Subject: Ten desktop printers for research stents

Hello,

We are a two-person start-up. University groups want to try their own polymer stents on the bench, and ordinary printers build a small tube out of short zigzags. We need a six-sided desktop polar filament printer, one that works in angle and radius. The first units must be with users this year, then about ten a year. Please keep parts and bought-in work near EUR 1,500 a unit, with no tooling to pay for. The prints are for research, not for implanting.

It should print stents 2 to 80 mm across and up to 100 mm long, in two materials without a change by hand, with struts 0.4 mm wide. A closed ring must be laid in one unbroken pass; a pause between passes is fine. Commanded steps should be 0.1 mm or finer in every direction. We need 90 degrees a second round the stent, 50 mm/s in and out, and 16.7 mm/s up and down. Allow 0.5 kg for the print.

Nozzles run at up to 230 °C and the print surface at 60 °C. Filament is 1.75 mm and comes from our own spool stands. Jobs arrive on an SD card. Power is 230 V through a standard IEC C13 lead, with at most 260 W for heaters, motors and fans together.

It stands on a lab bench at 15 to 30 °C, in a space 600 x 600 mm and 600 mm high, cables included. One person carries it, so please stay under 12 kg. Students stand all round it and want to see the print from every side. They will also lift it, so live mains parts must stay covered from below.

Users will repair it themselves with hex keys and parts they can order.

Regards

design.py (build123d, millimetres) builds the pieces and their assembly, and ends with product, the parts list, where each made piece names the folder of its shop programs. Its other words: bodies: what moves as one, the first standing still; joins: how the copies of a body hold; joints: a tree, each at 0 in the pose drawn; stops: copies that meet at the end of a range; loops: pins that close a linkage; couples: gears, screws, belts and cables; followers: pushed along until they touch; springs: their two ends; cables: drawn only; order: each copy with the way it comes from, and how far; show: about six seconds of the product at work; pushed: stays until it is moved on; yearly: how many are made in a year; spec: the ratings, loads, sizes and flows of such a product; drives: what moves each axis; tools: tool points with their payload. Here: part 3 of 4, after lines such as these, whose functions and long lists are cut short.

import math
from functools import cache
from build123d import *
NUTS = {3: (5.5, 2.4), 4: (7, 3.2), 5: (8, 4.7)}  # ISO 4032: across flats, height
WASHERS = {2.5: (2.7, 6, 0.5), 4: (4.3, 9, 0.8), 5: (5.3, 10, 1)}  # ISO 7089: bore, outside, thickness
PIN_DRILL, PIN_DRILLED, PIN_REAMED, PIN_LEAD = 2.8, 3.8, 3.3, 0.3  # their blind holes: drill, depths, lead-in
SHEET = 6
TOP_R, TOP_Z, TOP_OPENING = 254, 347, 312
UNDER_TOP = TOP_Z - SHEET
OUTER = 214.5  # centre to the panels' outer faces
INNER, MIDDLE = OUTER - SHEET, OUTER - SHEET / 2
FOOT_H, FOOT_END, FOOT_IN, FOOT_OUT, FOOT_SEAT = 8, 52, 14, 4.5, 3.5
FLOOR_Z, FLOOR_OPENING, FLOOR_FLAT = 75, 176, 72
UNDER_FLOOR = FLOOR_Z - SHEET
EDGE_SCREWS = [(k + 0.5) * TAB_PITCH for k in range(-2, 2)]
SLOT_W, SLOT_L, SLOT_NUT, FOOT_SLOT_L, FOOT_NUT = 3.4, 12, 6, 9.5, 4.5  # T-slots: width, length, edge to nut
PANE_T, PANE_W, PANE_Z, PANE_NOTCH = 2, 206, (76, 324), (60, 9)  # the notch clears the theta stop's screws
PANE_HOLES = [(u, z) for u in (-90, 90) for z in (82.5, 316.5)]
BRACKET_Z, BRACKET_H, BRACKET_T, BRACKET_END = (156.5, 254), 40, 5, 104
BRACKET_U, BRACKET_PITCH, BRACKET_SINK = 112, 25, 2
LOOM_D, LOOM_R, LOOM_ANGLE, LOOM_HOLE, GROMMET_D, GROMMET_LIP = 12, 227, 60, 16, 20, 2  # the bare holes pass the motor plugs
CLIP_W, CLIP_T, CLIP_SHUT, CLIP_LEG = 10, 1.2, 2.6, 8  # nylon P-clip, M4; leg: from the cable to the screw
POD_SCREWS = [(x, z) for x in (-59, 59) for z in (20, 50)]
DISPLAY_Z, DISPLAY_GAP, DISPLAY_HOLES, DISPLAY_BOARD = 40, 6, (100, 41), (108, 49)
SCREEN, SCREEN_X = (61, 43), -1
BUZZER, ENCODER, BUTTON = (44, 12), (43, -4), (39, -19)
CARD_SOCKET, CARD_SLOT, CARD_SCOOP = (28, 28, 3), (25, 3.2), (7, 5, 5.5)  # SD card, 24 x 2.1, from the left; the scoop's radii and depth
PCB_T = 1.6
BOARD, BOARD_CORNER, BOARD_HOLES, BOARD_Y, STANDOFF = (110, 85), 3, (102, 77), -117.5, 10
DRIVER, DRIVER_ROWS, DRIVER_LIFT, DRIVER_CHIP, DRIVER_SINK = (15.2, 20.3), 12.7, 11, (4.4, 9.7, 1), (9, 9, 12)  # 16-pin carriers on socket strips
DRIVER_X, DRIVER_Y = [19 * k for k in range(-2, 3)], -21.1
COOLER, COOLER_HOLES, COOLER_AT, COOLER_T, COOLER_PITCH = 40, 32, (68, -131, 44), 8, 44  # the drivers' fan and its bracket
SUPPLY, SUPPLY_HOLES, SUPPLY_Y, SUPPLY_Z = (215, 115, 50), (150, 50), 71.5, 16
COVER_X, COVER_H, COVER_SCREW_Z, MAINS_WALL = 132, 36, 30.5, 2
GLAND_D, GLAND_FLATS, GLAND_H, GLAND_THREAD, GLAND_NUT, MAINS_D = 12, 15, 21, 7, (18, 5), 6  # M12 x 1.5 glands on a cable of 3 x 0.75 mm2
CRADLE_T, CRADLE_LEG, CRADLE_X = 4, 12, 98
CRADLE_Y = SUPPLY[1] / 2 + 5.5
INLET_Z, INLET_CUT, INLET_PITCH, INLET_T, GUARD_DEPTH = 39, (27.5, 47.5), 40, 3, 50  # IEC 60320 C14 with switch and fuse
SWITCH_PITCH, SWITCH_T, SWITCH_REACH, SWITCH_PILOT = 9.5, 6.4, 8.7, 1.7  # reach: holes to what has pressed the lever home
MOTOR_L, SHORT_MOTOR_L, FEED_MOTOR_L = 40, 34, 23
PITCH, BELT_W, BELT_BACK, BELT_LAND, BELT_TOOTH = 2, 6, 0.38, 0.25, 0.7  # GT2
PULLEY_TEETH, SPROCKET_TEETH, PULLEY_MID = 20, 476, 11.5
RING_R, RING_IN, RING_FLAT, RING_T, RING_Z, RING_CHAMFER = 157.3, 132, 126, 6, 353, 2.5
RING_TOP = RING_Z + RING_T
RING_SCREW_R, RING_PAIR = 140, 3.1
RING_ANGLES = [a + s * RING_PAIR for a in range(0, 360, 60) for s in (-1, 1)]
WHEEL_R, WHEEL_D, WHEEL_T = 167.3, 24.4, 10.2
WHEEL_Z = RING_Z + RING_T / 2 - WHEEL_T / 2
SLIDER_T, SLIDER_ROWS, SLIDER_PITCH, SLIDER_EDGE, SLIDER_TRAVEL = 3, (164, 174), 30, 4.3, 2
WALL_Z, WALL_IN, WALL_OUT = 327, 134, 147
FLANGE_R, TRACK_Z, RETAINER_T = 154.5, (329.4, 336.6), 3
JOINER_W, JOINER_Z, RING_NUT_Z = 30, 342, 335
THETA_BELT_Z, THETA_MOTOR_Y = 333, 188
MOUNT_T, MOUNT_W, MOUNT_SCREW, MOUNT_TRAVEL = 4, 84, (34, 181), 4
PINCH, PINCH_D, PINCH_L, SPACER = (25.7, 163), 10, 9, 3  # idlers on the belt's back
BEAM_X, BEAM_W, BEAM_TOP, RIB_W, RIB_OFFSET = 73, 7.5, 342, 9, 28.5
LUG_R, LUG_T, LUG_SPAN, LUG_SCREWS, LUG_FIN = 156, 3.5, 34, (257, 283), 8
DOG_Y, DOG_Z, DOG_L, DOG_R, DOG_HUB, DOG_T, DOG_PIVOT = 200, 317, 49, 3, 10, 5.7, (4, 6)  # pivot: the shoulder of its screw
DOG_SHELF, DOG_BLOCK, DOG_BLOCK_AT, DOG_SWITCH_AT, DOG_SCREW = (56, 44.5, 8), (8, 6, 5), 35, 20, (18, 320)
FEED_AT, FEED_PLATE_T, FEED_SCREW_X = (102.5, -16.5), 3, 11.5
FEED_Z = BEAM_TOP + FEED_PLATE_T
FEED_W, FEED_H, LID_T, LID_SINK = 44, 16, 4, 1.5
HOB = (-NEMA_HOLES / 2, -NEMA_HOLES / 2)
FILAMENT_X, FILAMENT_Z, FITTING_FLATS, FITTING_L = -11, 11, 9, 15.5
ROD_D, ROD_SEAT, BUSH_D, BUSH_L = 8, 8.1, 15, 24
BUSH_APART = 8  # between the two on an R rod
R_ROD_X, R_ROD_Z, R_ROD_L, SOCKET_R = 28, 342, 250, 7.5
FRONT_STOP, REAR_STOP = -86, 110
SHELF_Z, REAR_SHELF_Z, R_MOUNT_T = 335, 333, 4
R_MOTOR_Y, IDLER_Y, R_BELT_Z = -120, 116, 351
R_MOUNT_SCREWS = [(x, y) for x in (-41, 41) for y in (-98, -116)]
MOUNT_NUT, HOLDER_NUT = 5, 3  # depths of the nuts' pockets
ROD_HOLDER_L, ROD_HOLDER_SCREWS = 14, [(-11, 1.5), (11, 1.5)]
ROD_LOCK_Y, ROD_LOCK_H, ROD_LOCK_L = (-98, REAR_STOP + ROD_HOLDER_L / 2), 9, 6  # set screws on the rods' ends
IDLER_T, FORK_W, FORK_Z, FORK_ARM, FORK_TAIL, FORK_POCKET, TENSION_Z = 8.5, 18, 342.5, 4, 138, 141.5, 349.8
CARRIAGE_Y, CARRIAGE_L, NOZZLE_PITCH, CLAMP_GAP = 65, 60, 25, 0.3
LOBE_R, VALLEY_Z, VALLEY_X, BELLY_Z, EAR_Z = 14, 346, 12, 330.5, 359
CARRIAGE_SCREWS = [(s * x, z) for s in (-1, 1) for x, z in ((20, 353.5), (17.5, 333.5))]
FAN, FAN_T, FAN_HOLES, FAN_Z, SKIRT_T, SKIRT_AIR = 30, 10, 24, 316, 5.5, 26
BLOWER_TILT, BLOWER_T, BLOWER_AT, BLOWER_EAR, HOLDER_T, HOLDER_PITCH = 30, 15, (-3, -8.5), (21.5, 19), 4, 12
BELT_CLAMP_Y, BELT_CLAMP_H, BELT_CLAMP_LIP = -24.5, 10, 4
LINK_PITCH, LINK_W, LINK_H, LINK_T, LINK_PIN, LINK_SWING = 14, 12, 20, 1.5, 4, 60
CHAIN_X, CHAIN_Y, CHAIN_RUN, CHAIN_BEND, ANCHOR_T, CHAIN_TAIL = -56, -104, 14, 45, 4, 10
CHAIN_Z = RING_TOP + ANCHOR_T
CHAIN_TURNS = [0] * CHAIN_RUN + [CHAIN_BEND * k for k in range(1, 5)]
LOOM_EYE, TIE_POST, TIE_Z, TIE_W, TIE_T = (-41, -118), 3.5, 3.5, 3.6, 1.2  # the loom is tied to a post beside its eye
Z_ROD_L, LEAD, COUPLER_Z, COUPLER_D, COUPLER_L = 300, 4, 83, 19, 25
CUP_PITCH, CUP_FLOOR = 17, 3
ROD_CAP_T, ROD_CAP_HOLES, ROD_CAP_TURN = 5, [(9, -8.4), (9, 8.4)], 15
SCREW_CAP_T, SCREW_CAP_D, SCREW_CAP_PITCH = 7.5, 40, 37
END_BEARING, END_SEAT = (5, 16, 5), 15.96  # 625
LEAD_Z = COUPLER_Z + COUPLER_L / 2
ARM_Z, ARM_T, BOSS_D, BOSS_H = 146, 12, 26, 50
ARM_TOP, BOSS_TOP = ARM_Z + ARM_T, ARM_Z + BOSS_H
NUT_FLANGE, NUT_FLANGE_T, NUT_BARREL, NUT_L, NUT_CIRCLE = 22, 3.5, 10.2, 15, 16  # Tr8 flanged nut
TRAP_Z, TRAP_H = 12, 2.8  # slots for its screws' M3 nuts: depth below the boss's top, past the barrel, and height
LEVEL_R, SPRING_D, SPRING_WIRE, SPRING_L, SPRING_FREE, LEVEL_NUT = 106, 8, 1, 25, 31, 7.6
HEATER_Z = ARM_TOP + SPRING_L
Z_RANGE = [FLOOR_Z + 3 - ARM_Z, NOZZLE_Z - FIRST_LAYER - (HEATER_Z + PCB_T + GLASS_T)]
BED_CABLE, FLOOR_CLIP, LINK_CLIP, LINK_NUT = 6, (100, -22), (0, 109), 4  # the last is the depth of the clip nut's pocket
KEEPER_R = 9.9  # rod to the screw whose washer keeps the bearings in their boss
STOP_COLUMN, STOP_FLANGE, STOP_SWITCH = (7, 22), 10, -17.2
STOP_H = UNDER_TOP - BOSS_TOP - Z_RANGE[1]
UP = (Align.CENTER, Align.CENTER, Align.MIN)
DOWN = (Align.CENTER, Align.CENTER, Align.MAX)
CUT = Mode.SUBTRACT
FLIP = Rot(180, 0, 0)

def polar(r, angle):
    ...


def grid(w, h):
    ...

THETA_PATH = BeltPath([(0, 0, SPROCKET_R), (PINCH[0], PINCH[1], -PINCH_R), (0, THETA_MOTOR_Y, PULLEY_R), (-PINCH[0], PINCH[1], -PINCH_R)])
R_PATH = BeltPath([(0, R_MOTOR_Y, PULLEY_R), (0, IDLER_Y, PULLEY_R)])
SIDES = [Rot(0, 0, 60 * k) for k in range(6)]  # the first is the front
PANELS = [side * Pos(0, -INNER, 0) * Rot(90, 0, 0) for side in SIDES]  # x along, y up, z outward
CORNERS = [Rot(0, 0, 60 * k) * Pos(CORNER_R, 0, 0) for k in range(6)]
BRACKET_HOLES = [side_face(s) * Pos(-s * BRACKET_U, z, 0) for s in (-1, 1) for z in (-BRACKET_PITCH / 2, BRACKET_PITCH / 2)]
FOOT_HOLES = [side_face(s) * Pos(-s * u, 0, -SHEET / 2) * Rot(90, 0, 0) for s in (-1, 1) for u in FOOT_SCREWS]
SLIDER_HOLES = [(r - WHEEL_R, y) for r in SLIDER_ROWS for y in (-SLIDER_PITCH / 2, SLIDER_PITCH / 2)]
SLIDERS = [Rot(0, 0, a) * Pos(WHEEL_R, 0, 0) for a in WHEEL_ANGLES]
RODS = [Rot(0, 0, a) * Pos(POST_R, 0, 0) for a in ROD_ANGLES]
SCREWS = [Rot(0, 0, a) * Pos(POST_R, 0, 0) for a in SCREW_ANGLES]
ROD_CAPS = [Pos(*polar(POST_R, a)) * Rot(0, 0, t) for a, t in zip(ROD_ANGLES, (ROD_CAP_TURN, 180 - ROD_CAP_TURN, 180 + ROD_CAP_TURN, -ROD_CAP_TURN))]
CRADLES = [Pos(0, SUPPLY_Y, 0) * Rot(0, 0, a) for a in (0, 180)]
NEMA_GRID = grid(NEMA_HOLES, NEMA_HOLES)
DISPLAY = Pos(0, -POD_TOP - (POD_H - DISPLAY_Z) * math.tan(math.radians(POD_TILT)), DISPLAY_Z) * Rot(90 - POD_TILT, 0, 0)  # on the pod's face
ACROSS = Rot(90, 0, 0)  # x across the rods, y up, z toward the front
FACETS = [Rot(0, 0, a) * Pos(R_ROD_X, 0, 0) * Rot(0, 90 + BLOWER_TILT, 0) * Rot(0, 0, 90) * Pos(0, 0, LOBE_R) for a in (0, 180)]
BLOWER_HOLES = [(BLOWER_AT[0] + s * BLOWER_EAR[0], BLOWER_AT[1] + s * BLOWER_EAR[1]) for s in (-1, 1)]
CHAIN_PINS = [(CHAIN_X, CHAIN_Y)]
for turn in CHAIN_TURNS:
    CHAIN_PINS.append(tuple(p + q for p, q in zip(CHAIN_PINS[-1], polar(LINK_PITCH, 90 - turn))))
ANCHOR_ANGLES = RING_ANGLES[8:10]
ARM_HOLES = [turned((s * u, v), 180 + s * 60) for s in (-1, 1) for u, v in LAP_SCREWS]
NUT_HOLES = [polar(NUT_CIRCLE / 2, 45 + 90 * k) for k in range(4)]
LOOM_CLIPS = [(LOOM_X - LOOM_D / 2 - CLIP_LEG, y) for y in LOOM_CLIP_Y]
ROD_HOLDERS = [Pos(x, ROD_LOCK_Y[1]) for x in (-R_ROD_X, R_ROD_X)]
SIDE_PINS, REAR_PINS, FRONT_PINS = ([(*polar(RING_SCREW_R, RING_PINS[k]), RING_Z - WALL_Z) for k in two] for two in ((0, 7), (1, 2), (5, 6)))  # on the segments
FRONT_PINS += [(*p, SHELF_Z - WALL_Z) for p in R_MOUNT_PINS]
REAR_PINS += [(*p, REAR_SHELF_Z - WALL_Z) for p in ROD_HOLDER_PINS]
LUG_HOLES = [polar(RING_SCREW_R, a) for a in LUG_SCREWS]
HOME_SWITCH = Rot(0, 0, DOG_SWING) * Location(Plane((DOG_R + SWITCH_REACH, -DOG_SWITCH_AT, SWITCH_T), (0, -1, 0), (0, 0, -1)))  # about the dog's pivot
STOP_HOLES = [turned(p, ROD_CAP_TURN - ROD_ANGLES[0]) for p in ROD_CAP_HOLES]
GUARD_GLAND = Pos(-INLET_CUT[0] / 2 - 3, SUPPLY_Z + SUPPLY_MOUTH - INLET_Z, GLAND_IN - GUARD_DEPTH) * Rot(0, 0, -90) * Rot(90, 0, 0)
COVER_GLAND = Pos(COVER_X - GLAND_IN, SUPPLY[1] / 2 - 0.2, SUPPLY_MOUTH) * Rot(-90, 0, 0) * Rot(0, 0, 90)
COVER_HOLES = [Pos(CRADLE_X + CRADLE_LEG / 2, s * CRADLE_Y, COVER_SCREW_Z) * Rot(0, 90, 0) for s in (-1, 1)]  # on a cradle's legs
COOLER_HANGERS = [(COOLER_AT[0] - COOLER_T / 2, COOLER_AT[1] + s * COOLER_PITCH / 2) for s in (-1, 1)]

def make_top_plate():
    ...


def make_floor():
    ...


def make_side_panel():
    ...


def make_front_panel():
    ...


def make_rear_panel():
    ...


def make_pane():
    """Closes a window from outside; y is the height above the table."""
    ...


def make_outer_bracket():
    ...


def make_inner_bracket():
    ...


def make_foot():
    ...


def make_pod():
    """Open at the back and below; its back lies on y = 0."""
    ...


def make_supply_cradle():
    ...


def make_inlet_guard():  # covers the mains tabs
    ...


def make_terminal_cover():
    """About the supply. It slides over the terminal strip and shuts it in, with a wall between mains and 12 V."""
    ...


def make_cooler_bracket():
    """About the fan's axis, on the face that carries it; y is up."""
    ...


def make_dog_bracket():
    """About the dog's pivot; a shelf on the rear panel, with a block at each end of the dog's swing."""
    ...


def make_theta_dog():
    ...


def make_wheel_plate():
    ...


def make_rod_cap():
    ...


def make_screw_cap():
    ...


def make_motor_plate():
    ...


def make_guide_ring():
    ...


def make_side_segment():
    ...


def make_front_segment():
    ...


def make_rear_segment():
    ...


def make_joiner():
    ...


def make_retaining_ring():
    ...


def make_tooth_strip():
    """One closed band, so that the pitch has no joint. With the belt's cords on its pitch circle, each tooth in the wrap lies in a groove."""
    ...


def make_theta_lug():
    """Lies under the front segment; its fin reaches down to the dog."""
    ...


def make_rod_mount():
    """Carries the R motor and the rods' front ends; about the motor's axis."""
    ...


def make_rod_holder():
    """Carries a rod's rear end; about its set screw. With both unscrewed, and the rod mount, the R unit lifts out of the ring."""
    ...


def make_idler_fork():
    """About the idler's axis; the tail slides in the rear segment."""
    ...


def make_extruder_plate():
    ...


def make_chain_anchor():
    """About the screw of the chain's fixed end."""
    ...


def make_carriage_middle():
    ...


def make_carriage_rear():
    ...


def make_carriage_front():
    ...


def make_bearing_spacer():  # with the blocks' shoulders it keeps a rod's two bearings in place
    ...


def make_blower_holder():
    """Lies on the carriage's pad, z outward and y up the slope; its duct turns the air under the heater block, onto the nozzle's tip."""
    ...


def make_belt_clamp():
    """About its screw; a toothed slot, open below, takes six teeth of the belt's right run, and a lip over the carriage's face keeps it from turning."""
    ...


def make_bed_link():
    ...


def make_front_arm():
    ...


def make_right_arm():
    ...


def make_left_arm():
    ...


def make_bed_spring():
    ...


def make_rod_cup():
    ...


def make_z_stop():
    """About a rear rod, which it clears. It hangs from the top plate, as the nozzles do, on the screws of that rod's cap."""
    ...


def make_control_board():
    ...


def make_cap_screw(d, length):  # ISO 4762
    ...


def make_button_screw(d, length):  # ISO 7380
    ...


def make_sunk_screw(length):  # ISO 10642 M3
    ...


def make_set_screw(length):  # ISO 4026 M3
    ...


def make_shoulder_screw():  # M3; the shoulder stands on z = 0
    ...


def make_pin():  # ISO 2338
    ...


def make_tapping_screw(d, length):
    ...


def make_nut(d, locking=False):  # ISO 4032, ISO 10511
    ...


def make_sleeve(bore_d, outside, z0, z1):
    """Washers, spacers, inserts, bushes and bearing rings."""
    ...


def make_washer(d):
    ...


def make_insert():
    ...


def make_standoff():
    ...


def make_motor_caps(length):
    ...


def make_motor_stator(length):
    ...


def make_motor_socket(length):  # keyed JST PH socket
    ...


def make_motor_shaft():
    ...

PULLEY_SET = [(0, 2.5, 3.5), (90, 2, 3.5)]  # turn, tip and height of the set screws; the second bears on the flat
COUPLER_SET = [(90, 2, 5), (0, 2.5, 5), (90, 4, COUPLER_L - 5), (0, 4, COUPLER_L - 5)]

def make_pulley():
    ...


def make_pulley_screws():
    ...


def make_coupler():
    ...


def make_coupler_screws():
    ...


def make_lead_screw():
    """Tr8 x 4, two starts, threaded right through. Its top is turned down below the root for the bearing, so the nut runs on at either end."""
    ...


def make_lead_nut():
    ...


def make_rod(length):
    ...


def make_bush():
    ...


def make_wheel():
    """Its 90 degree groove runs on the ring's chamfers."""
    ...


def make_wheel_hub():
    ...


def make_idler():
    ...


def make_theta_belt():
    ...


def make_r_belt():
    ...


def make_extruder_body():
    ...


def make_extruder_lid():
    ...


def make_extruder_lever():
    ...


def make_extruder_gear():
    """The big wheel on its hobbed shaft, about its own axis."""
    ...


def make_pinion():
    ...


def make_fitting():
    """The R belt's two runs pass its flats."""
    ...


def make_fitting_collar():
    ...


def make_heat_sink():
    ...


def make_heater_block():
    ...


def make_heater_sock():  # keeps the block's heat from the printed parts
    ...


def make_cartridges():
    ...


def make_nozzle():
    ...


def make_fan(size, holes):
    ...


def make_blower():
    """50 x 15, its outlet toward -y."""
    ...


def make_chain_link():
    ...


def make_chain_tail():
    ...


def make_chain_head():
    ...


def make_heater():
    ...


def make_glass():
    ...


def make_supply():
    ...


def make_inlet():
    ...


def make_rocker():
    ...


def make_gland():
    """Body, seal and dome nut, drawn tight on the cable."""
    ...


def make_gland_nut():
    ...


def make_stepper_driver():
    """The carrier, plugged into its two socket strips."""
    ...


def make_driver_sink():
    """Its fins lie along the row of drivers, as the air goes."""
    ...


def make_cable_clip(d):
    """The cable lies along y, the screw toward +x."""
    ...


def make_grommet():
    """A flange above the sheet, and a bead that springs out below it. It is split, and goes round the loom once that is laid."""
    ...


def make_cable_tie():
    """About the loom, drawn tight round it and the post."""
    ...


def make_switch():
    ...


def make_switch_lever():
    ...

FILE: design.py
@cache
def make_display_board():
    with BuildPart() as board:
        Box(*DISPLAY_BOARD, PCB_T, align=DOWN)
        with Locations(*grid(*DISPLAY_HOLES)):
            Hole(1.6)
        with Locations((0, 0, -PCB_T)):
            Box(20, 9, 8, align=DOWN)  # keyed header
        with Locations((-DISPLAY_BOARD[0] / 2, 0, -PCB_T - CARD_SOCKET[2] / 2)):  # push-push SD socket
            Box(*CARD_SOCKET, align=(Align.MIN, Align.CENTER, Align.CENTER))
            Box(CARD_SOCKET[0] - 3, 24.3, 2.3, align=(Align.MIN, Align.CENTER, Align.CENTER), mode=CUT)
        with Locations(BUZZER):
            Cylinder(4.5, DISPLAY_GAP + 1, align=UP)
            with Locations((0, 0, DISPLAY_GAP + 1)):
                Hole(0.8, 2)
        with Locations(BUTTON):
            Cylinder(1.5, DISPLAY_GAP + 7, align=UP)
    return board.part


@cache
def make_display_frame():
    with BuildPart() as frame:
        with Locations((SCREEN_X, 0)):
            Box(*SCREEN, DISPLAY_GAP, align=UP)
            with Locations((0, 0, DISPLAY_GAP)):
                Box(SCREEN[0] - 4, SCREEN[1] - 4, 2, mode=CUT)
    return frame.part


@cache
def make_display_screen():
    with BuildPart() as screen:
        with Locations((SCREEN_X, 0, DISPLAY_GAP - 1)):
            Box(SCREEN[0] - 4, SCREEN[1] - 4, 0.9, align=UP)
    return screen.part


@cache
def make_display_controls():
    with BuildPart() as controls:
        with Locations(ENCODER):
            Box(12, 12, DISPLAY_GAP + 1, align=UP)
            Cylinder(3.5, DISPLAY_GAP + 4, align=UP)
            with Locations((0, 0, DISPLAY_GAP + 4)):
                Hole(2.53, 8)
        with Locations(BUTTON):
            Box(6, 6, DISPLAY_GAP + 0.5, align=UP)
            Hole(1.5)
    return controls.part


@cache
def make_dial():
    with BuildPart() as dial:
        with Locations((*ENCODER, DISPLAY_GAP - 3.95)):
            Cylinder(2.5, 15, align=UP)
            with Locations((0, 1.5, 15)):
                Box(5, 2, 5, align=(Align.CENTER, Align.MIN, Align.MAX), mode=CUT)
    return dial.part


# ================================================================ where every copy stands
def lifted(places, z):
    return [p * Pos(0, 0, z) for p in places]


def under(places, depth, turn=0):
    """Nuts on screws, depth below the heads."""
    return [p * Pos(0, 0, -depth) * Rot(0, 0, turn) * FLIP for p in places]


def spread(places, spots, z=0):
    return [p * Pos(*spot, z) for p in places for spot in spots]


HERE = [Location()]
POD = Pos(0, -OUTER, 0)
CARRIAGE = Pos(0, CARRIAGE_Y, R_ROD_Z)
FEEDS = [Rot(0, 0, a) * Pos(*FEED_AT, FEED_Z) for a in (0, 180)]
THETA_MOTOR = Pos(0, THETA_MOTOR_Y, TOP_Z + MOUNT_T) * FLIP
Z_MOTORS = lifted(SCREWS, UNDER_FLOOR)
BLOCKS = [CARRIAGE, CARRIAGE * Rot(0, 0, 180)]
THETA_PULLEY = Pos(0, THETA_MOTOR_Y, THETA_BELT_Z + PULLEY_MID) * Rot(0, 0, THETA_PATH.tooth_angle(2)) * FLIP
R_PULLEY = Pos(0, R_MOTOR_Y, R_BELT_Z - PULLEY_MID) * Rot(0, 0, R_PATH.tooth_angle(0))
Z_STOP = RODS[0] * Pos(0, 0, BOSS_TOP + Z_RANGE[1])
DOG = Pos(0, DOG_Y, DOG_Z)
ARMS = [Rot(0, 0, a) * Pos(0, 0, ARM_Z) for a in (0, 120, 240)]
CLIP_SEATS = [*[Pos(*p, UNDER_FLOOR) * Rot(0, 0, 180) * FLIP for p in LOOM_CLIPS], Pos(*FLOOR_CLIP, UNDER_FLOOR) * FLIP, Pos(*LINK_CLIP, ARM_TOP) * Rot(0, 0, 90)]

AT = {}
# frame
AT["Floor"] = [Pos(0, 0, UNDER_FLOOR)]
AT["Top plate"] = [Pos(0, 0, UNDER_TOP)]
AT["Front panel"], AT["Rear panel"], AT["Side panel"] = PANELS[:1], PANELS[3:4], PANELS[1:3] + PANELS[4:]
AT["Pane"] = lifted(PANELS[1:], SHEET)
AT["Pane screw"] = spread(AT["Pane"], PANE_HOLES, PANE_T)
AT["Pane nut"] = under(AT["Pane screw"], PANE_T + SHEET)
AT["Top screw"] = [side * Pos(u, -MIDDLE, TOP_Z) for side in SIDES for u in EDGE_SCREWS]
AT["Top nut"] = under(AT["Top screw"], SHEET + SLOT_NUT, -90)
AT["Floor screw"] = spread(PANELS, [(u, FLOOR_Z - SHEET / 2) for u in EDGE_SCREWS], SHEET)
AT["Floor nut"] = under(AT["Floor screw"], SHEET + SLOT_NUT, 90)
AT["Outer bracket"] = AT["Inner bracket"] = [corner * Pos(0, 0, z) for corner in CORNERS for z in BRACKET_Z]
AT["Bracket screw"] = [p * hole * Pos(0, 0, BRACKET_T - BRACKET_SINK) for p in AT["Outer bracket"] for hole in BRACKET_HOLES]
AT["Bracket nut"] = under(AT["Bracket screw"], 2 * BRACKET_T - BRACKET_SINK + SHEET - NUTS[3][1], 30)
AT["Foot"] = CORNERS
AT["Foot screw"] = [corner * hole * Pos(0, 0, -FOOT_SEAT) for corner in CORNERS for hole in FOOT_HOLES]
AT["Foot nut"] = under(AT["Foot screw"], FOOT_H - FOOT_SEAT + FOOT_NUT, 90)
# pod and electrics
AT["Pod"] = [POD]
AT["Pod screw"] = [p * FLIP for p in spread(PANELS[:1], POD_SCREWS)]
AT["Pod insert"] = lifted(AT["Pod screw"], -SHEET)
for name in ("Display board", "Display frame", "Display screen", "Display controls", "Dial"):
    AT[name] = [POD * DISPLAY * Pos(0, 0, -DISPLAY_GAP)]
AT["Display screw"] = spread([POD * DISPLAY], grid(*DISPLAY_HOLES))
AT["Display nut"] = under(AT["Display screw"], DISPLAY_GAP + PCB_T)
AT["Control board"] = [Pos(0, BOARD_Y, UNDER_FLOOR - STANDOFF) * FLIP]
AT["Standoff"] = spread([Pos(0, BOARD_Y)], grid(*BOARD_HOLES), UNDER_FLOOR - STANDOFF)
AT["Standoff screw"] = lifted(AT["Standoff"], STANDOFF + SHEET)
AT["Board screw"] = under(AT["Standoff"], PCB_T)
AT["Stepper driver"] = spread(AT["Control board"], [(x, -DRIVER_Y) for x in DRIVER_X], PCB_T)
AT["Driver sink"] = lifted(AT["Stepper driver"], DRIVER_LIFT + PCB_T + DRIVER_CHIP[2])
AT["Cooler bracket"] = AT["Cooler"] = [Location(Plane.YZ.shift_origin((0, *COOLER_AT[1:])).offset(COOLER_AT[0]))]
AT["Cooler screw"] = spread(AT["Cooler"], grid(COOLER_HOLES, COOLER_HOLES), FAN_T)
AT["Hanger screw"] = spread(HERE, COOLER_HANGERS, FLOOR_Z)
AT["Cooler insert"] = lifted(AT["Cooler screw"], -FAN_T) + lifted(AT["Hanger screw"], -SHEET)
AT["Power supply"] = AT["Terminal cover"] = [Pos(0, SUPPLY_Y, SUPPLY_Z)]
AT["Supply cradle"] = lifted(CRADLES, SUPPLY_Z)
AT["Supply screw"] = under(spread(AT["Power supply"], grid(*SUPPLY_HOLES)), CRADLE_T)
AT["Cradle screw"] = spread(CRADLES, [(CRADLE_X, -CRADLE_Y), (CRADLE_X, CRADLE_Y)], FLOOR_Z)
AT["Cradle insert"] = lifted(AT["Cradle screw"], -SHEET)
AT["Cover insert"] = [AT["Supply cradle"][0] * hole for hole in COVER_HOLES]
AT["Cover screw"] = lifted(AT["Cover insert"], COVER_X - CRADLE_X - CRADLE_LEG / 2)
AT["Mains inlet"] = AT["Mains rocker"] = [PANELS[3] * Pos(0, INLET_Z, SHEET)]
AT["Inlet guard"] = lifted(AT["Mains inlet"], -SHEET)
AT["Inlet screw"] = spread(AT["Mains inlet"], [(-INLET_PITCH / 2, 0), (INLET_PITCH / 2, 0)], INLET_T)
AT["Guard insert"] = lifted(AT["Inlet screw"], -INLET_T - SHEET)
AT["Gland"] = [AT["Inlet guard"][0] * GUARD_GLAND, AT["Terminal cover"][0] * COVER_GLAND]
AT["Gland nut"] = under(AT["Gland"], MAINS_WALL)
AT["Grommet"] = [Pos(*polar(LOOM_R, LOOM_ANGLE), z - SHEET / 2) for z in (FLOOR_Z, TOP_Z)]
AT["Loom clip"] = spread(CLIP_SEATS[:2], [(-LOOM_D / 2 - CLIP_LEG, 0)])
AT["Cable clip"] = spread(CLIP_SEATS[2:], [(-BED_CABLE / 2 - CLIP_LEG, 0)])
AT["Clip washer"] = lifted(CLIP_SEATS, CLIP_SHUT)
AT["Floor clip screw"] = spread(HERE, [*LOOM_CLIPS, FLOOR_CLIP], FLOOR_Z)
AT["Floor clip nut"] = lifted(AT["Clip washer"][:3], WASHERS[4][2])
AT["Bed clip screw"] = lifted(AT["Clip washer"][3:], WASHERS[4][2])
AT["Bed clip nut"] = under(AT["Bed clip screw"], WASHERS[4][2] + CLIP_SHUT + ARM_T - LINK_NUT, -90)
# motors: two for Z and one for R, two for the feeds, one for theta
AT["Motor caps"] = AT["Motor stator"] = AT["Motor socket"] = [*[p * Rot(0, 0, -90) for p in Z_MOTORS], Pos(0, R_MOTOR_Y, SHELF_Z) * Rot(0, 0, -90)]
AT["Motor shaft"] = [*Z_MOTORS, R_PULLEY * Pos(0, 0, SHELF_Z + PULLEY_MID - R_BELT_Z)]
AT["Feed motor shaft"] = lifted(FEEDS, -FEED_PLATE_T)
AT["Feed motor caps"] = AT["Feed motor stator"] = AT["Feed motor socket"] = [p * Rot(0, 0, 180) for p in AT["Feed motor shaft"]]
AT["Theta motor caps"] = AT["Theta motor stator"] = AT["Theta motor socket"] = [THETA_MOTOR * Rot(0, 0, 90)]
AT["Theta motor shaft"] = [THETA_PULLEY * Pos(0, 0, THETA_BELT_Z + PULLEY_MID - TOP_Z - MOUNT_T)]
AT["Pulley"] = AT["Pulley screws"] = [THETA_PULLEY, R_PULLEY]
# Z
AT["Z motor screw"] = spread(Z_MOTORS, NEMA_GRID, SHEET)
AT["Coupler"] = AT["Coupler screws"] = lifted(SCREWS, COUPLER_Z)
AT["Lead screw"] = lifted(SCREWS, LEAD_Z)
AT["Lead nut"] = lifted(SCREWS, BOSS_TOP)
AT["Lead nut screw"] = spread(AT["Lead nut"], NUT_HOLES, NUT_FLANGE_T)
AT["Flange nut"] = [p * Rot(0, 0, 45 + 90 * k) * Pos(NUT_CIRCLE / 2, 0, -TRAP_Z) * FLIP for p in AT["Lead nut"] for k in range(4)]
AT["Screw cap"] = AT["End bearing inner"] = AT["End bearing outer"] = lifted(SCREWS, TOP_Z)
AT["Screw cap screw"] = spread(AT["Screw cap"], [(0, -SCREW_CAP_PITCH / 2), (0, SCREW_CAP_PITCH / 2)], SCREW_CAP_T)
AT["Screw cap nut"] = under(AT["Screw cap screw"], SCREW_CAP_T + SHEET)
AT["Z rod"] = lifted(RODS, TOP_Z - Z_ROD_L)
AT["Rod cup"] = lifted(RODS, UNDER_FLOOR)
AT["Cup screw"] = spread(RODS, [(0, -CUP_PITCH / 2), (0, CUP_PITCH / 2)], FLOOR_Z)
AT["Cup insert"] = lifted(AT["Cup screw"], -SHEET)
AT["Rod cap"] = lifted(ROD_CAPS, TOP_Z)
AT["Rod cap screw"] = spread(AT["Rod cap"], ROD_CAP_HOLES, ROD_CAP_T)
AT["Rod cap nut"] = under(AT["Rod cap screw"][2:], ROD_CAP_T + SHEET)
AT["Front arm"], AT["Right arm"], AT["Left arm"] = ([arm] for arm in ARMS)
AT["Bed link"] = ARMS
AT["Lap screw"] = spread(ARMS, ARM_HOLES, ARM_T)
AT["Lap nut"] = under(AT["Lap screw"], ARM_T - 3)
AT["Z bearing"] = lifted(RODS, BOSS_TOP - 2 * BUSH_L) + lifted(RODS, BOSS_TOP - BUSH_L)
AT["Keeper washer"] = spread(RODS, [(KEEPER_R, 0)], BOSS_TOP)
AT["Keeper screw"] = lifted(AT["Keeper washer"], WASHERS[2.5][2])
AT["Bed spring"] = spread(ARMS, [(0, -LEVEL_R)], ARM_T)
AT["Level screw"] = lifted(AT["Bed spring"], SPRING_L + PCB_T)
AT["Level nut"] = under(AT["Bed spring"], ARM_T - LEVEL_NUT)
AT["Heater"], AT["Glass"] = [Pos(0, 0, HEATER_Z)], [Pos(0, 0, HEATER_Z + PCB_T)]
AT["Z stop"] = [Z_STOP]
AT["Stop insert"] = spread([Z_STOP], STOP_HOLES, STOP_H)
AT["Switch"] = AT["Switch lever"] = [Z_STOP * Location(Plane((SWITCH_T / 2, STOP_SWITCH, SWITCH_REACH), (0, 1, 0), (-1, 0, 0))), Pos(0, REAR_STOP + SWITCH_REACH, REAR_SHELF_Z) * Rot(0, 0, 180), DOG * HOME_SWITCH]
AT["Switch screw"] = [p * Pos(x, 0, z) * way for p, z, way in zip(AT["Switch"], (0, SWITCH_T, 0), (FLIP, Location(), FLIP)) for x in (-SWITCH_PITCH / 2, SWITCH_PITCH / 2)]
# theta bearing and drive
AT["Wheel plate"] = lifted(SLIDERS, TOP_Z)
AT["Plate screw"] = spread(AT["Wheel plate"], SLIDER_HOLES, SLIDER_T)
AT["Plate nut"] = under(AT["Plate screw"], SLIDER_T + SHEET)
AT["V wheel"] = AT["V wheel hub"] = lifted(SLIDERS, WHEEL_Z)
AT["Wheel bolt"] = lifted(AT["V wheel"], WHEEL_T)
AT["Wheel washer"] = under(lifted(SLIDERS, TOP_Z), SHEET)
AT["Wheel nut"] = lifted(AT["Wheel washer"], WASHERS[5][2])
AT["Motor plate"] = [Pos(0, THETA_MOTOR_Y, TOP_Z)]
AT["Theta motor screw"] = spread([THETA_MOTOR], NEMA_GRID, MOUNT_T)
AT["Tension washer"] = [Pos(s * MOUNT_SCREW[0], MOUNT_SCREW[1], z) * way for z, way in ((TOP_Z + MOUNT_T, Location()), (UNDER_TOP, FLIP)) for s in (-1, 1)]
AT["Tension screw"], AT["Tension nut"] = lifted(AT["Tension washer"][:2], WASHERS[4][2]), lifted(AT["Tension washer"][2:], WASHERS[4][2])
AT["Pinch screw"] = [Pos(s * PINCH[0], PINCH[1], TOP_Z) for s in (-1, 1)]
AT["Pinch spacer"] = under(AT["Pinch screw"], SHEET)
AT["Pinch roller"] = AT["Pinch hub"] = lifted(AT["Pinch spacer"], SPACER)
AT["Pinch nut"] = lifted(AT["Pinch hub"], PINCH_L)
AT["Theta belt"] = [Pos(0, 0, THETA_BELT_Z - BELT_W / 2)]
AT["Dog bracket"] = AT["Dog pivot"] = [DOG]
AT["Theta dog"] = lifted([DOG], (DOG_PIVOT[1] - DOG_T) / 2)
AT["Dog screw"] = spread(PANELS[3:4], [DOG_SCREW, (-DOG_SCREW[0], DOG_SCREW[1])], SHEET)
AT["Dog insert"] = [DOG, *lifted(AT["Dog screw"], -SHEET)]
# theta carriage
AT["Guide ring"] = [Pos(0, 0, RING_Z)]
AT["Side segment"] = [Rot(0, 0, a) * Pos(0, 0, WALL_Z) for a in (0, 180)]
AT["Front segment"] = AT["Rear segment"] = AT["Theta lug"] = [Pos(0, 0, WALL_Z)]
AT["Lug insert"] = under(spread(AT["Theta lug"], LUG_HOLES), 0)
AT["Lug screw"] = lifted(AT["Lug insert"], LUG_T)
AT["Dowel"] = [segment * Pos(x, y, z - PIN_REAMED) for segment, pins in zip(AT["Front segment"] + AT["Rear segment"] + AT["Side segment"], (FRONT_PINS, REAR_PINS, SIDE_PINS, SIDE_PINS)) for x, y, z in pins]
AT["Joiner"] = [Rot(0, 0, a) * Pos(RING_SCREW_R, 0, JOINER_Z) for a in range(0, 360, 60)]
AT["Retaining ring"] = [Pos(0, 0, TRACK_Z[1])]
AT["Tooth strip"] = [Pos(0, 0, THETA_BELT_Z - BELT_W / 2) * Rot(0, 0, THETA_PATH.tooth_angle(0))]
AT["Ring screw"] = [Rot(0, 0, a) * Pos(RING_SCREW_R, 0, RING_TOP) for a in RING_ANGLES if a not in ANCHOR_ANGLES]
AT["Anchor screw"] = [Rot(0, 0, a) * Pos(RING_SCREW_R, 0, CHAIN_Z) for a in ANCHOR_ANGLES]
AT["Ring nut"] = [Rot(0, 0, a) * Pos(RING_SCREW_R, 0, RING_NUT_Z) * FLIP for a in RING_ANGLES]
AT["Rod mount"] = [Pos(0, R_MOTOR_Y, SHELF_Z)]
AT["R motor screw"] = spread(AT["Rod mount"], NEMA_GRID, R_MOUNT_T)
AT["Mount screw"] = spread(HERE, R_MOUNT_SCREWS, SHELF_Z + R_MOUNT_T)

AT["Mount nut"] = under(AT["Mount screw"], R_MOUNT_T + SHELF_Z - WALL_Z - MOUNT_NUT)
AT["Rod holder"] = lifted(ROD_HOLDERS, REAR_SHELF_Z)
AT["Rod holder screw"] = spread(AT["Rod holder"], ROD_HOLDER_SCREWS, R_MOUNT_T)
AT["Rod holder nut"] = under(AT["Rod holder screw"], R_MOUNT_T + REAR_SHELF_Z - WALL_Z - HOLDER_NUT)
AT["Rod insert"] = [Pos(x, y, R_ROD_Z + ROD_LOCK_H) for y in ROD_LOCK_Y for x in (-R_ROD_X, R_ROD_X)]
AT["Rod set screw"] = lifted(AT["Rod insert"], ROD_D / 2 + ROD_LOCK_L - ROD_LOCK_H)
AT["R rod"] = [Pos(x, R_ROD_L / 2, R_ROD_Z) * ACROSS for x in (-R_ROD_X, R_ROD_X)]
AT["Idler fork"] = [Pos(0, IDLER_Y, FORK_Z)]
AT["Idler"] = AT["Idler hub"] = [Pos(0, IDLER_Y, FORK_Z + FORK_ARM + IDLER_T / 2) * Rot(0, 0, R_PATH.tooth_angle(1))]
AT["Idler screw"] = lifted(AT["Idler fork"], FORK_ARM + IDLER_T + 3)
AT["Fork screw"] = [Pos(0, WALL_OUT, TENSION_Z) * Rot(-90, 0, 0)]
AT["Fork insert"] = [AT["Idler fork"][0] * FLIP, *lifted(AT["Fork screw"], FORK_TAIL - WALL_OUT)]
AT["R belt"] = [Pos(0, 0, R_BELT_Z - BELT_W / 2)]
AT["Extruder plate"] = lifted(FEEDS, -FEED_PLATE_T)
AT["Extruder plate screw"] = spread(FEEDS, [(FEED_SCREW_X, -RIB_OFFSET), (FEED_SCREW_X, RIB_OFFSET)])
AT["Segment insert"] = lifted(AT["Extruder plate screw"], -FEED_PLATE_T)
AT["Extruder body"] = AT["Extruder lid"] = AT["Extruder lever"] = AT["Pinion"] = FEEDS
AT["Extruder gear"] = spread(FEEDS, [HOB])
AT["Extruder screw"] = spread(FEEDS, NEMA_GRID, FEED_H + LID_T - LID_SINK)
AT["Chain anchor"] = [Pos(CHAIN_X, CHAIN_Y - CHAIN_TAIL, RING_TOP)]
AT["Cable tie"] = [Pos(*LOOM_EYE, CHAIN_Z + TIE_Z)]
AT["Chain tail"] = [Pos(CHAIN_X, CHAIN_Y, CHAIN_Z) * Rot(0, 0, 90)]
AT["Chain link"] = [Pos(*pin, CHAIN_Z) * Rot(0, 0, 90 - turn) for pin, turn in zip(CHAIN_PINS, CHAIN_TURNS)]
AT["Chain head"] = [Pos(*CHAIN_PINS[-1], CHAIN_Z) * Rot(0, 0, -90)]
AT["Chain screw"] = [Pos(CHAIN_X, CHAIN_Y - CHAIN_TAIL, CHAIN_Z + LINK_T), Pos(CHAIN_PINS[-1][0], CARRIAGE_Y, CHAIN_Z + LINK_T)]
AT["Chain nut"] = under(AT["Chain screw"][:1], LINK_T + ANCHOR_T)
AT["Chain spacer"] = [Pos(CHAIN_PINS[-1][0], CARRIAGE_Y, EAR_Z)]
# R carriage
AT["Carriage middle"], AT["Carriage front"], AT["Carriage rear"] = [CARRIAGE], BLOCKS[:1], BLOCKS[1:]
AT["Carriage screw"] = spread([p * ACROSS for p in BLOCKS], [(x, z - R_ROD_Z) for x, z in CARRIAGE_SCREWS], CARRIAGE_L / 2)
AT["R bearing"] = spread([p * ACROSS for p in BLOCKS], [(-R_ROD_X, 0), (R_ROD_X, 0)], BUSH_APART / 2)
AT["Bearing spacer"] = lifted(AT["R bearing"][:2], 0.2 - BUSH_APART)
AT["Heat sink"] = AT["Heater block"] = AT["Heater sock"] = AT["Cartridges"] = AT["Nozzle"] = [p * Pos(0, -NOZZLE_PITCH / 2, VALLEY_Z - R_ROD_Z) * Rot(0, 0, 180) for p in BLOCKS]
AT["Fitting"] = AT["Fitting collar"] = AT["Heat sink"] + [p * Pos(FILAMENT_X, FEED_W / 2, FILAMENT_Z) * Rot(-90, 0, 0) for p in FEEDS]
AT["Fan"] = [CARRIAGE * Pos(0, -CARRIAGE_L / 2, FAN_Z - R_ROD_Z) * ACROSS]
AT["Fan screw"] = spread(AT["Fan"], grid(FAN_HOLES, FAN_HOLES), FAN_T)
AT["Blower holder"] = [CARRIAGE * facet for facet in FACETS]
AT["Holder screw"] = spread(AT["Blower holder"], [(-HOLDER_PITCH / 2, 0), (HOLDER_PITCH / 2, 0)], HOLDER_T)
AT["Blower"] = spread(AT["Blower holder"], [BLOWER_AT], HOLDER_T)
AT["Blower screw"] = spread(AT["Blower holder"], BLOWER_HOLES, HOLDER_T + BLOWER_T)
AT["Holder insert"] = lifted(AT["Blower screw"], -BLOWER_T)
AT["Belt clamp"] = [CARRIAGE * Pos(0, BELT_CLAMP_Y, VALLEY_Z - R_ROD_Z)]
AT["Clamp screw"] = lifted(AT["Belt clamp"], BELT_CLAMP_H)
AT["Middle insert"] = lifted(AT["Carriage screw"], (NOZZLE_PITCH - CARRIAGE_L) / 2) + lifted(AT["Holder screw"], -HOLDER_T) + AT["Chain spacer"]
AT["Front insert"] = lifted(AT["Fan screw"], -FAN_T) + AT["Belt clamp"]


def copies(name, piece):
    return [place * piece for place in AT[name]]


if __name__ == "__main__":
    assembly = Compound(children=[
        *copies("Floor", make_floor()),  # Floor
        *copies("Top plate", make_top_plate()),  # Top plate
        *copies("Front panel", make_front_panel()),  # Front panel
        *copies("Rear panel", make_rear_panel()),  # Rear panel
        *copies("Side panel", make_side_panel()),  # Side panel
        *copies("Pane", make_pane()),  # Pane
        *copies("Pane screw", make_button_screw(3, 12)),  # Pane screw
        *copies("Pane nut", make_nut(3)),  # Pane nut
        *copies("Top screw", make_cap_screw(3, 16)),  # Top screw
        *copies("Top nut", make_nut(3)),  # Top nut
        *copies("Floor screw", make_cap_screw(3, 16)),  # Floor screw
        *copies("Floor nut", make_nut(3)),  # Floor nut
        *copies("Outer bracket", make_outer_bracket()),  # Outer bracket
        *copies("Inner bracket", make_inner_bracket()),  # Inner bracket
        *copies("Bracket screw", make_button_screw(3, 14)),  # Bracket screw
        *copies("Bracket nut", make_nut(3)),  # Bracket nut
        *copies("Foot", make_foot()),  # Foot
        *copies("Foot screw", make_cap_screw(3, 12)),  # Foot screw
        *copies("Foot nut", make_nut(3)),  # Foot nut
        *copies("Pod", make_pod()),  # Pod
        *copies("Pod screw", make_cap_screw(3, 10)),  # Pod screw
        *copies("Pod insert", make_insert()),  # Pod insert
        *copies("Display board", make_display_board()),  # Display board
        *copies("Display frame", make_display_frame()),  # Display frame
        *copies("Display screen", make_display_screen()),  # Display screen
        *copies("Display controls", make_display_controls()),  # Display controls
        *copies("Dial", make_dial()),  # Dial
        *copies("Display screw", make_cap_screw(3, 12)),  # Display screw
        *copies("Display nut", make_nut(3)),  # Display nut
        *copies("Control board", make_control_board()),  # Control board
        *copies("Standoff", make_standoff()),  # Standoff
        *copies("Standoff screw", make_cap_screw(3, 10)),  # Standoff screw
        *copies("Board screw", make_cap_screw(3, 6)),  # Board screw
        *copies("Stepper driver", make_stepper_driver()),  # Stepper driver
        *copies("Driver sink", make_driver_sink()),  # Driver sink
        *copies("Cooler bracket", make_cooler_bracket()),  # Cooler bracket
        *copies("Cooler", make_fan(COOLER, COOLER_HOLES)),  # Cooler
        *copies("Cooler screw", make_button_screw(3, 14)),  # Cooler screw
        *copies("Hanger screw", make_button_screw(3, 10)),  # Hanger screw
        *copies("Cooler insert", make_insert()),  # Cooler insert
        *copies("Power supply", make_supply()),  # Power supply
        *copies("Supply cradle", make_supply_cradle()),  # Supply cradle
        *copies("Supply screw", make_button_screw(4, 8)),  # Supply screw
        *copies("Cradle screw", make_cap_screw(3, 10)),  # Cradle screw
        *copies("Cradle insert", make_insert()),  # Cradle insert
        *copies("Terminal cover", make_terminal_cover()),  # Terminal cover
        *copies("Cover screw", make_cap_screw(3, 35)),  # Cover screw
        *copies("Cover insert", make_insert()),  # Cover insert
        *copies("Mains inlet", make_inlet()),  # Mains inlet
        *copies("Mains rocker", make_rocker()),  # Mains rocker
        *copies("Inlet guard", make_inlet_guard()),  # Inlet guard
        *copies("Inlet screw", make_sunk_screw(14)),  # Inlet screw
        *copies("Guard insert", make_insert()),  # Guard insert
        *copies("Gland", make_gland()),  # Gland
        *copies("Gland nut", make_gland_nut()),  # Gland nut
        *copies("Motor caps", make_motor_caps(MOTOR_L)),  # Motor caps
        *copies("Motor stator", make_motor_stator(MOTOR_L)),  # Motor stator
        *copies("Motor socket", make_motor_socket(MOTOR_L)),  # Motor socket
        *copies("Motor shaft", make_motor_shaft()),  # Motor shaft
        *copies("Feed motor caps", make_motor_caps(FEED_MOTOR_L)),  # Feed motor caps
        *copies("Feed motor stator", make_motor_stator(FEED_MOTOR_L)),  # Feed motor stator
        *copies("Feed motor socket", make_motor_socket(FEED_MOTOR_L)),  # Feed motor socket
        *copies("Feed motor shaft", make_motor_shaft()),  # Feed motor shaft
        *copies("Theta motor caps", make_motor_caps(SHORT_MOTOR_L)),  # Theta motor caps
        *copies("Theta motor stator", make_motor_stator(SHORT_MOTOR_L)),  # Theta motor stator
        *copies("Theta motor socket", make_motor_socket(SHORT_MOTOR_L)),  # Theta motor socket
        *copies("Theta motor shaft", make_motor_shaft()),  # Theta motor shaft
        *copies("Pulley", make_pulley()),  # Pulley
        *copies("Pulley screws", make_pulley_screws()),  # Pulley screws
        *copies("Z motor screw", make_cap_screw(3, 10)),  # Z motor screw
        *copies("Coupler", make_coupler()),  # Coupler
        *copies("Coupler screws", make_coupler_screws()),  # Coupler screws
        *copies("Lead screw", make_lead_screw()),  # Lead screw
        *copies("Lead nut", make_lead_nut()),  # Lead nut
        *copies("Lead nut screw", make_cap_screw(3, 20)),  # Lead nut screw
        *copies("Flange nut", make_nut(3)),  # Flange nut
        *copies("Screw cap", make_screw_cap()),  # Screw cap
        *copies("End bearing inner", make_sleeve(END_BEARING[0], 8.5, 0, END_BEARING[2])),  # End bearing inner
        *copies("End bearing outer", make_sleeve(8.6, END_BEARING[1], 0, END_BEARING[2])),  # End bearing outer
        *copies("Screw cap screw", make_button_screw(4, 20)),  # Screw cap screw
        *copies("Screw cap nut", make_nut(4)),  # Screw cap nut
        *copies("Z rod", make_rod(Z_ROD_L)),  # Z rod
        *copies("Rod cup", make_rod_cup()),  # Rod cup
        *copies("Cup screw", make_cap_screw(3, 10)),  # Cup screw
        *copies("Cup insert", make_insert()),  # Cup insert
        *copies("Rod cap", make_rod_cap()),  # Rod cap
        *copies("Rod cap screw", make_cap_screw(3, 16)),  # Rod cap screw
        *copies("Rod cap nut", make_nut(3)),  # Rod cap nut
        *copies("Front arm", make_front_arm()),  # Front arm
        *copies("Right arm", make_right_arm()),  # Right arm
        *copies("Left arm", make_left_arm()),  # Left arm
        *copies("Bed link", make_bed_link()),  # Bed link
        *copies("Lap screw", make_cap_screw(3, 12)),  # Lap screw
        *copies("Lap nut", make_nut(3)),  # Lap nut
        *copies("Z bearing", make_bush()),  # Z bearing
        *copies("Keeper washer", make_washer(2.5)),  # Keeper washer
        *copies("Keeper screw", make_tapping_screw(2.2, 9.5)),  # Keeper screw
        *copies("Bed spring", make_bed_spring()),  # Bed spring
        *copies("Level screw", make_cap_screw(3, 35)),  # Level screw
        *copies("Level nut", make_nut(3)),  # Level nut
        *copies("Heater", make_heater()),  # Heater
        *copies("Glass", make_glass()),  # Glass
        *copies("Grommet", make_grommet()),  # Grommet
        *copies("Loom clip", make_cable_clip(LOOM_D)),  # Loom clip
        *copies("Cable clip", make_cable_clip(BED_CABLE)),  # Cable clip
        *copies("Clip washer", make_washer(4)),  # Clip washer
        *copies("Floor clip screw", make_button_screw(4, 14)),  # Floor clip screw
        *copies("Floor clip nut", make_nut(4)),  # Floor clip nut
        *copies("Bed clip screw", make_button_screw(4, 16)),  # Bed clip screw
        *copies("Bed clip nut", make_nut(4)),  # Bed clip nut
        *copies("Z stop", make_z_stop()),  # Z stop
        *copies("Stop insert", make_insert()),  # Stop insert
        *copies("Switch", make_switch()),  # Switch
        *copies("Switch lever", make_switch_lever()),  # Switch lever
        *copies("Switch screw", make_tapping_screw(2.2, 13)),  # Switch screw
        *copies("Wheel plate", make_wheel_plate()),  # Wheel plate
        *copies("Plate screw", make_button_screw(3, 12)),  # Plate screw
        *copies("Plate nut", make_nut(3)),  # Plate nut
        *copies("V wheel", make_wheel()),  # V wheel
        *copies("V wheel hub", make_wheel_hub()),  # V wheel hub
        *copies("Wheel bolt", make_button_screw(5, 30)),  # Wheel bolt
        *copies("Wheel washer", make_washer(5)),  # Wheel washer
        *copies("Wheel nut", make_nut(5, True)),  # Wheel nut
        *copies("Motor plate", make_motor_plate()),  # Motor plate
        *copies("Theta motor screw", make_sunk_screw(8)),  # Theta motor screw
        *copies("Tension washer", make_washer(4)),  # Tension washer
        *copies("Tension screw", make_cap_screw(4, 20)),  # Tension screw
        *copies("Tension nut", make_nut(4, True)),  # Tension nut
        *copies("Pinch screw", make_button_screw(3, 25)),  # Pinch screw
        *copies("Pinch spacer", make_sleeve(3.2, 6, 0, SPACER)),  # Pinch spacer
        *copies("Pinch roller", make_sleeve(5.06, PINCH_D, 0.5, PINCH_L - 0.5)),  # Pinch roller
        *copies("Pinch hub", make_sleeve(3, 5, 0, PINCH_L)),  # Pinch hub
        *copies("Pinch nut", make_nut(3, True)),  # Pinch nut
        *copies("Theta belt", make_theta_belt()),  # Theta belt
        *copies("Dog bracket", make_dog_bracket()),  # Dog bracket
        *copies("Theta dog", make_theta_dog()),  # Theta dog
        *copies("Dog pivot", make_shoulder_screw()),  # Dog pivot
        *copies("Dog screw", make_cap_screw(3, 10)),  # Dog screw
        *copies("Dog insert", make_insert()),  # Dog insert
        *copies("Guide ring", make_guide_ring()),  # Guide ring
        *copies("Side segment", make_side_segment()),  # Side segment
        *copies("Front segment", make_front_segment()),  # Front segment
        *copies("Rear segment", make_rear_segment()),  # Rear segment
        *copies("Joiner", make_joiner()),  # Joiner
        *copies("Retaining ring", make_retaining_ring()),  # Retaining ring
        *copies("Tooth strip", make_tooth_strip()),  # Tooth strip
        *copies("Dowel", make_pin()),  # Dowel
        *copies("Theta lug", make_theta_lug()),  # Theta lug
        *copies("Lug screw", make_cap_screw(3, 8)),  # Lug screw
        *copies("Lug insert", make_insert()),  # Lug insert
        *copies("Ring screw", make_cap_screw(4, 30)),  # Ring screw
        *copies("Anchor screw", make_cap_screw(4, 35)),  # Anchor screw
        *copies("Ring nut", make_nut(4, True)),  # Ring nut
        *copies("Rod mount", make_rod_mount()),  # Rod mount
        *copies("R motor screw", make_cap_screw(3, 8)),  # R motor screw
        *copies("Mount screw", make_cap_screw(3, 12)),  # Mount screw
        *copies("Mount nut", make_nut(3, True)),  # Mount nut
        *copies("Rod holder", make_rod_holder()),  # Rod holder
        *copies("Rod holder screw", make_cap_screw(3, 12)),  # Rod holder screw
        *copies("Rod holder nut", make_nut(3, True)),  # Rod holder nut
        *copies("Rod insert", make_insert()),  # Rod insert
        *copies("Rod set screw", make_set_screw(ROD_LOCK_L)),  # Rod set screw
        *copies("R rod", make_rod(R_ROD_L)),  # R rod
        *copies("Idler fork", make_idler_fork()),  # Idler fork
        *copies("Idler", make_idler()),  # Idler
        *copies("Idler hub", make_sleeve(3, 5, -IDLER_T / 2, IDLER_T / 2)),  # Idler hub
        *copies("Idler screw", make_cap_screw(3, 16)),  # Idler screw
        *copies("Fork screw", make_button_screw(3, 16)),  # Fork screw
        *copies("Fork insert", make_insert()),  # Fork insert
        *copies("R belt", make_r_belt()),  # R belt
        *copies("Extruder plate", make_extruder_plate()),  # Extruder plate
        *copies("Extruder plate screw", make_cap_screw(3, 8)),  # Extruder plate screw
        *copies("Segment insert", make_insert()),  # Segment insert
        *copies("Extruder body", make_extruder_body()),  # Extruder body
        *copies("Extruder lid", make_extruder_lid()),  # Extruder lid
        *copies("Extruder lever", make_extruder_lever()),  # Extruder lever
        *copies("Extruder gear", make_extruder_gear()),  # Extruder gear
        *copies("Pinion", make_pinion()),  # Pinion
        *copies("Extruder screw", make_cap_screw(3, 25)),  # Extruder screw
        *copies("Chain anchor", make_chain_anchor()),  # Chain anchor
        *copies("Cable tie", make_cable_tie()),  # Cable tie
        *copies("Chain tail", make_chain_tail()),  # Chain tail
        *copies("Chain link", make_chain_link()),  # Chain link
        *copies("Chain head", make_chain_head()),  # Chain head
        *copies("Chain screw", make_button_screw(3, 10)),  # Chain screw
        *copies("Chain nut", make_nut(3, True)),  # Chain nut
        *copies("Chain spacer", make_sleeve(3.2, 6, 0, CHAIN_Z - EAR_Z)),  # Chain spacer
        *copies("Carriage middle", make_carriage_middle()),  # Carriage middle
        *copies("Carriage front", make_carriage_front()),  # Carriage front
        *copies("Carriage rear", make_carriage_rear()),  # Carriage rear
        *copies("Carriage screw", make_cap_screw(3, 25)),  # Carriage screw
        *copies("R bearing", make_bush()),  # R bearing
        *copies("Bearing spacer", make_bearing_spacer()),  # Bearing spacer
        *copies("Heat sink", make_heat_sink()),  # Heat sink
        *copies("Heater block", make_heater_block()),  # Heater block
        *copies("Heater sock", make_heater_sock()),  # Heater sock
        *copies("Cartridges", make_cartridges()),  # Cartridges
        *copies("Nozzle", make_nozzle()),  # Nozzle
        *copies("Fitting", make_fitting()),  # Fitting
        *copies("Fitting collar", make_fitting_collar()),  # Fitting collar
        *copies("Fan", make_fan(FAN, FAN_HOLES)),  # Fan
        *copies("Fan screw", make_button_screw(3, 14)),  # Fan screw
        *copies("Blower holder", make_blower_holder()),  # Blower holder
        *copies("Holder screw", make_sunk_screw(8)),  # Holder screw
        *copies("Blower", make_blower()),  # Blower
        *copies("Blower screw", make_button_screw(3, 20)),  # Blower screw
        *copies("Holder insert", make_insert()),  # Holder insert
        *copies("Belt clamp", make_belt_clamp()),  # Belt clamp
        *copies("Clamp screw", make_button_screw(3, 14)),  # Clamp screw
        *copies("Middle insert", make_insert()),  # Middle insert
        *copies("Front insert", make_insert()),  # Front insert
    ])

# ================================================================ the product
ORANGE, BLACK, GLOSS = "#b8731c plastic", "#161616 plastic", "#0c0c0c plastic"
MOTOR = "NEMA 17 stepper motor with JST PH socket, 40 long, 12 V drive, 1.5 A, 0.42 N m"
SHORT_MOTOR = "NEMA 17 stepper motor with JST PH socket, 34 long, 12 V drive, 1.2 A, 0.26 N m"
FEED_MOTOR = "NEMA 17 stepper motor with JST PH socket, 23 long, 12 V drive, 1 A, 0.13 N m"
PULLEY = "timing pulley GT2, 20 teeth, 6 mm belt, bore 5"
IDLER = "toothed idler GT2, 20 teeth, with ball bearings, bore 3"
ROLLER = "smooth belt idler 10 x 8, with ball bearings, bore 3"
WHEEL = "V wheel 24.4 x 10.2 with two 625 ball bearings"
COUPLER = "flexible shaft coupler 19 x 25, bores 5 and 8"
LEAD_SET = "lead screw Tr8 x 4, cut to length, one end turned to 5 g6, with flanged brass nut"
BUSH = "polymer linear plain bearing 8 x 15 x 24"
EXTRUDER = "Titan-type filament extruder 1.75, 3:1, with sprung idler"
HOTEND = "V6 hotend 1.75, 12 V 40 W cartridge, 100k thermistor, nozzle 0.3"
FITTING = "push-in tube fitting for 4 mm tube, M6, 9 across flats"
SWITCH = "limit switch, micro, with hinge lever 16, 20 x 10 x 6.4, 5 A"
INLET = "mains inlet IEC 60320 C14 with two-pole switch and 4 A slow fuse, 250 V, screw flange"
TFT = "2.4 inch colour printer display with SD card reader, encoder, button and buzzer, 5 V 1 W"
STEP_DRIVER = "DRV8825 stepper driver carrier, 16 pins, with socket strips and stick-on heat sink, 12 V, 2.2 A a phase when cooled"


def made(name, material, finish):
    return {"folder": name.lower().replace(" ", "_"), "material": material, "finish": finish}


def bought(what, material, finish, grams, **more):
    return {"bought": what, "material": material, "finish": finish, "grams": grams, **more}


def bright(screw):
    return {"bought": screw, "finish": "zinc steel"}


def thread(d, start, end, male=False):
    return {"male": male, "d": d, "pitch": {3: 0.5, 4: 0.7, 6: 1, 12: 1.5}[d], "from": list(start), "to": list(end)}


def set_threads(spots, male):
    return [thread(3, (*polar(tip, turn), z), (*polar(tip + 5, turn), z), male) for turn, tip, z in spots]


MOTOR_THREADS = [thread(3, (*p, 0), (*p, -4.5)) for p in NEMA_GRID]
PIECES = {
    "Floor": made("Floor", "acrylic", GLOSS),
    "Top plate": made("Top plate", "acrylic", GLOSS),
    "Front panel": made("Front panel", "acrylic", GLOSS),
    "Rear panel": made("Rear panel", "acrylic", GLOSS),
    "Side panel": made("Side panel", "acrylic", GLOSS),
    "Pane": made("Pane", "acrylic", "clear"),
    "Pane screw": bright("ISO7380 M3x12"),
    "Pane nut": {"bought": "ISO4032 M3"},
    "Top screw": bright("ISO4762 M3x16"),
    "Top nut": {"bought": "ISO4032 M3"},
    "Floor screw": bright("ISO4762 M3x16"),
    "Floor nut": {"bought": "ISO4032 M3"},
    "Outer bracket": made("Outer bracket", "PLA", ORANGE),
    "Inner bracket": made("Inner bracket", "PLA", ORANGE),
    "Bracket screw": bright("ISO7380 M3x14"),
    "Bracket nut": {"bought": "ISO4032 M3"},
    "Foot": made("Foot", "PLA", ORANGE),
    "Foot screw": bright("ISO4762 M3x12"),
    "Foot nut": {"bought": "ISO4032 M3"},
    "Pod": made("Pod", "PLA", ORANGE),
    "Pod screw": bright("ISO4762 M3x10"),
    "Pod insert": {"bought": "INSERT M3x4"},
    "Display board": bought(TFT, "FR4", "black plastic", 24),
    "Display frame": bought(TFT, "ABS", "white plastic", 8),
    "Display screen": bought(TFT, "glass", "#5a1616 plastic", 8),
    "Display controls": bought(TFT, "zinc", "zinc steel", 5),
    "Dial": bought(TFT, "aluminium", "aluminium", 1),
    "Display screw": bright("ISO4762 M3x12"),
    "Display nut": {"bought": "ISO4032 M3"},
    "Control board": made("Control board", "FR4", "green plastic"),
    "Standoff": bought("hexagon standoff M3 x 10, female-female, 5.5 across flats, brass", "brass", "brass", 1.8, threads=[thread(3, (0, 0, 0), (0, 0, 5)), thread(3, (0, 0, STANDOFF), (0, 0, 5))]),
    "Standoff screw": bright("ISO4762 M3x10"),
    "Board screw": bright("ISO4762 M3x6"),
    "Stepper driver": bought(STEP_DRIVER, "FR4", "#4b2a78 plastic", 2.8),
    "Driver sink": bought(STEP_DRIVER, "aluminium 6063-T6", "aluminium", 1.5),
    "Cooler bracket": made("Cooler bracket", "PETG", BLACK),
    "Cooler": bought("axial fan 40 x 40 x 10, 12 V 1 W, 11 m3/h", "PBT", "#26282c plastic", 17),
    "Cooler screw": bright("ISO7380 M3x14"),
    "Hanger screw": {"bought": "ISO7380 M3x10", "finish": "blackened steel"},
    "Cooler insert": {"bought": "INSERT M3x4"},
    "Power supply": bought("enclosed power supply 12 V 360 W, 30 A, 215 x 115 x 50, with fan and terminal cover", "aluminium", "aluminium", 850, threads=[thread(4, (*p, 0), (*p, 5)) for p in grid(*SUPPLY_HOLES)]),
    "Supply cradle": made("Supply cradle", "PETG", BLACK),
    "Supply screw": bright("ISO7380 M4x8"),
    "Cradle screw": bright("ISO4762 M3x10"),
    "Cradle insert": {"bought": "INSERT M3x4"},
    "Terminal cover": made("Terminal cover", "PETG", BLACK),
    "Cover screw": bright("ISO4762 M3x35"),
    "Cover insert": {"bought": "INSERT M3x4"},
    "Mains inlet": bought(INLET, "PA6", "black plastic", 28),
    "Mains rocker": bought(INLET, "PC", "red plastic", 1.5),
    "Inlet guard": made("Inlet guard", "PETG", BLACK),
    "Inlet screw": bright("ISO10642 M3x14"),
    "Guard insert": {"bought": "INSERT M3x4"},
    "Gland": bought("cable gland M12 x 1.5, cable 3.5 to 7 mm, nylon", "PA6", "black plastic", 3.9, threads=[thread(GLAND_D, (0, 0, 0), (0, 0, -GLAND_THREAD), True)]),
    "Gland nut": bought("nylon locknut M12 x 1.5, 18 across flats", "PA6", "black plastic", 1, threads=[thread(GLAND_D, (0, 0, 0), (0, 0, GLAND_NUT[1]))]),
    "Motor caps": bought(MOTOR, "die-cast aluminium", "aluminium", 53, threads=MOTOR_THREADS),
    "Motor stator": bought(MOTOR, "laminated steel", "black paint", 222),
    "Motor socket": bought(MOTOR, "PA6", "white plastic", 0.5),
    "Motor shaft": bought(MOTOR, "stainless steel 303", "ground steel", 4),
    "Feed motor caps": bought(FEED_MOTOR, "die-cast aluminium", "aluminium", 53, threads=MOTOR_THREADS),
    "Feed motor stator": bought(FEED_MOTOR, "laminated steel", "black paint", 72),
    "Feed motor socket": bought(FEED_MOTOR, "PA6", "white plastic", 0.5),
    "Feed motor shaft": bought(FEED_MOTOR, "stainless steel 303", "ground steel", 4),
    "Theta motor caps": bought(SHORT_MOTOR, "die-cast aluminium", "aluminium", 53, threads=MOTOR_THREADS),
    "Theta motor stator": bought(SHORT_MOTOR, "laminated steel", "black paint", 163),
    "Theta motor socket": bought(SHORT_MOTOR, "PA6", "black plastic", 0.5),
    "Theta motor shaft": bought(SHORT_MOTOR, "stainless steel 303", "ground steel", 4),
    "Pulley": bought(PULLEY, "aluminium 6061", "aluminium", 6, threads=set_threads(PULLEY_SET, False)),
    "Pulley screws": bought(PULLEY, "steel 45H", "black steel", 0.45, threads=set_threads(PULLEY_SET, True)),
    "Z motor screw": bright("ISO4762 M3x10"),
    "Coupler": bought(COUPLER, "aluminium 6061", "aluminium", 15, threads=set_threads(COUPLER_SET, False)),
    "Coupler screws": bought(COUPLER, "steel 45H", "black steel", 0.9, threads=set_threads(COUPLER_SET, True)),
    "Lead screw": bought(LEAD_SET, "stainless steel 304", "stainless steel", 80),
    "Lead nut": bought(LEAD_SET, "brass", "brass", 14),
    "Lead nut screw": bright("ISO4762 M3x20"),
    "Flange nut": {"bought": "ISO4032 M3"},
    "Screw cap": made("Screw cap", "PLA", ORANGE),
    "End bearing inner": {"bought": "BEARING 625"},
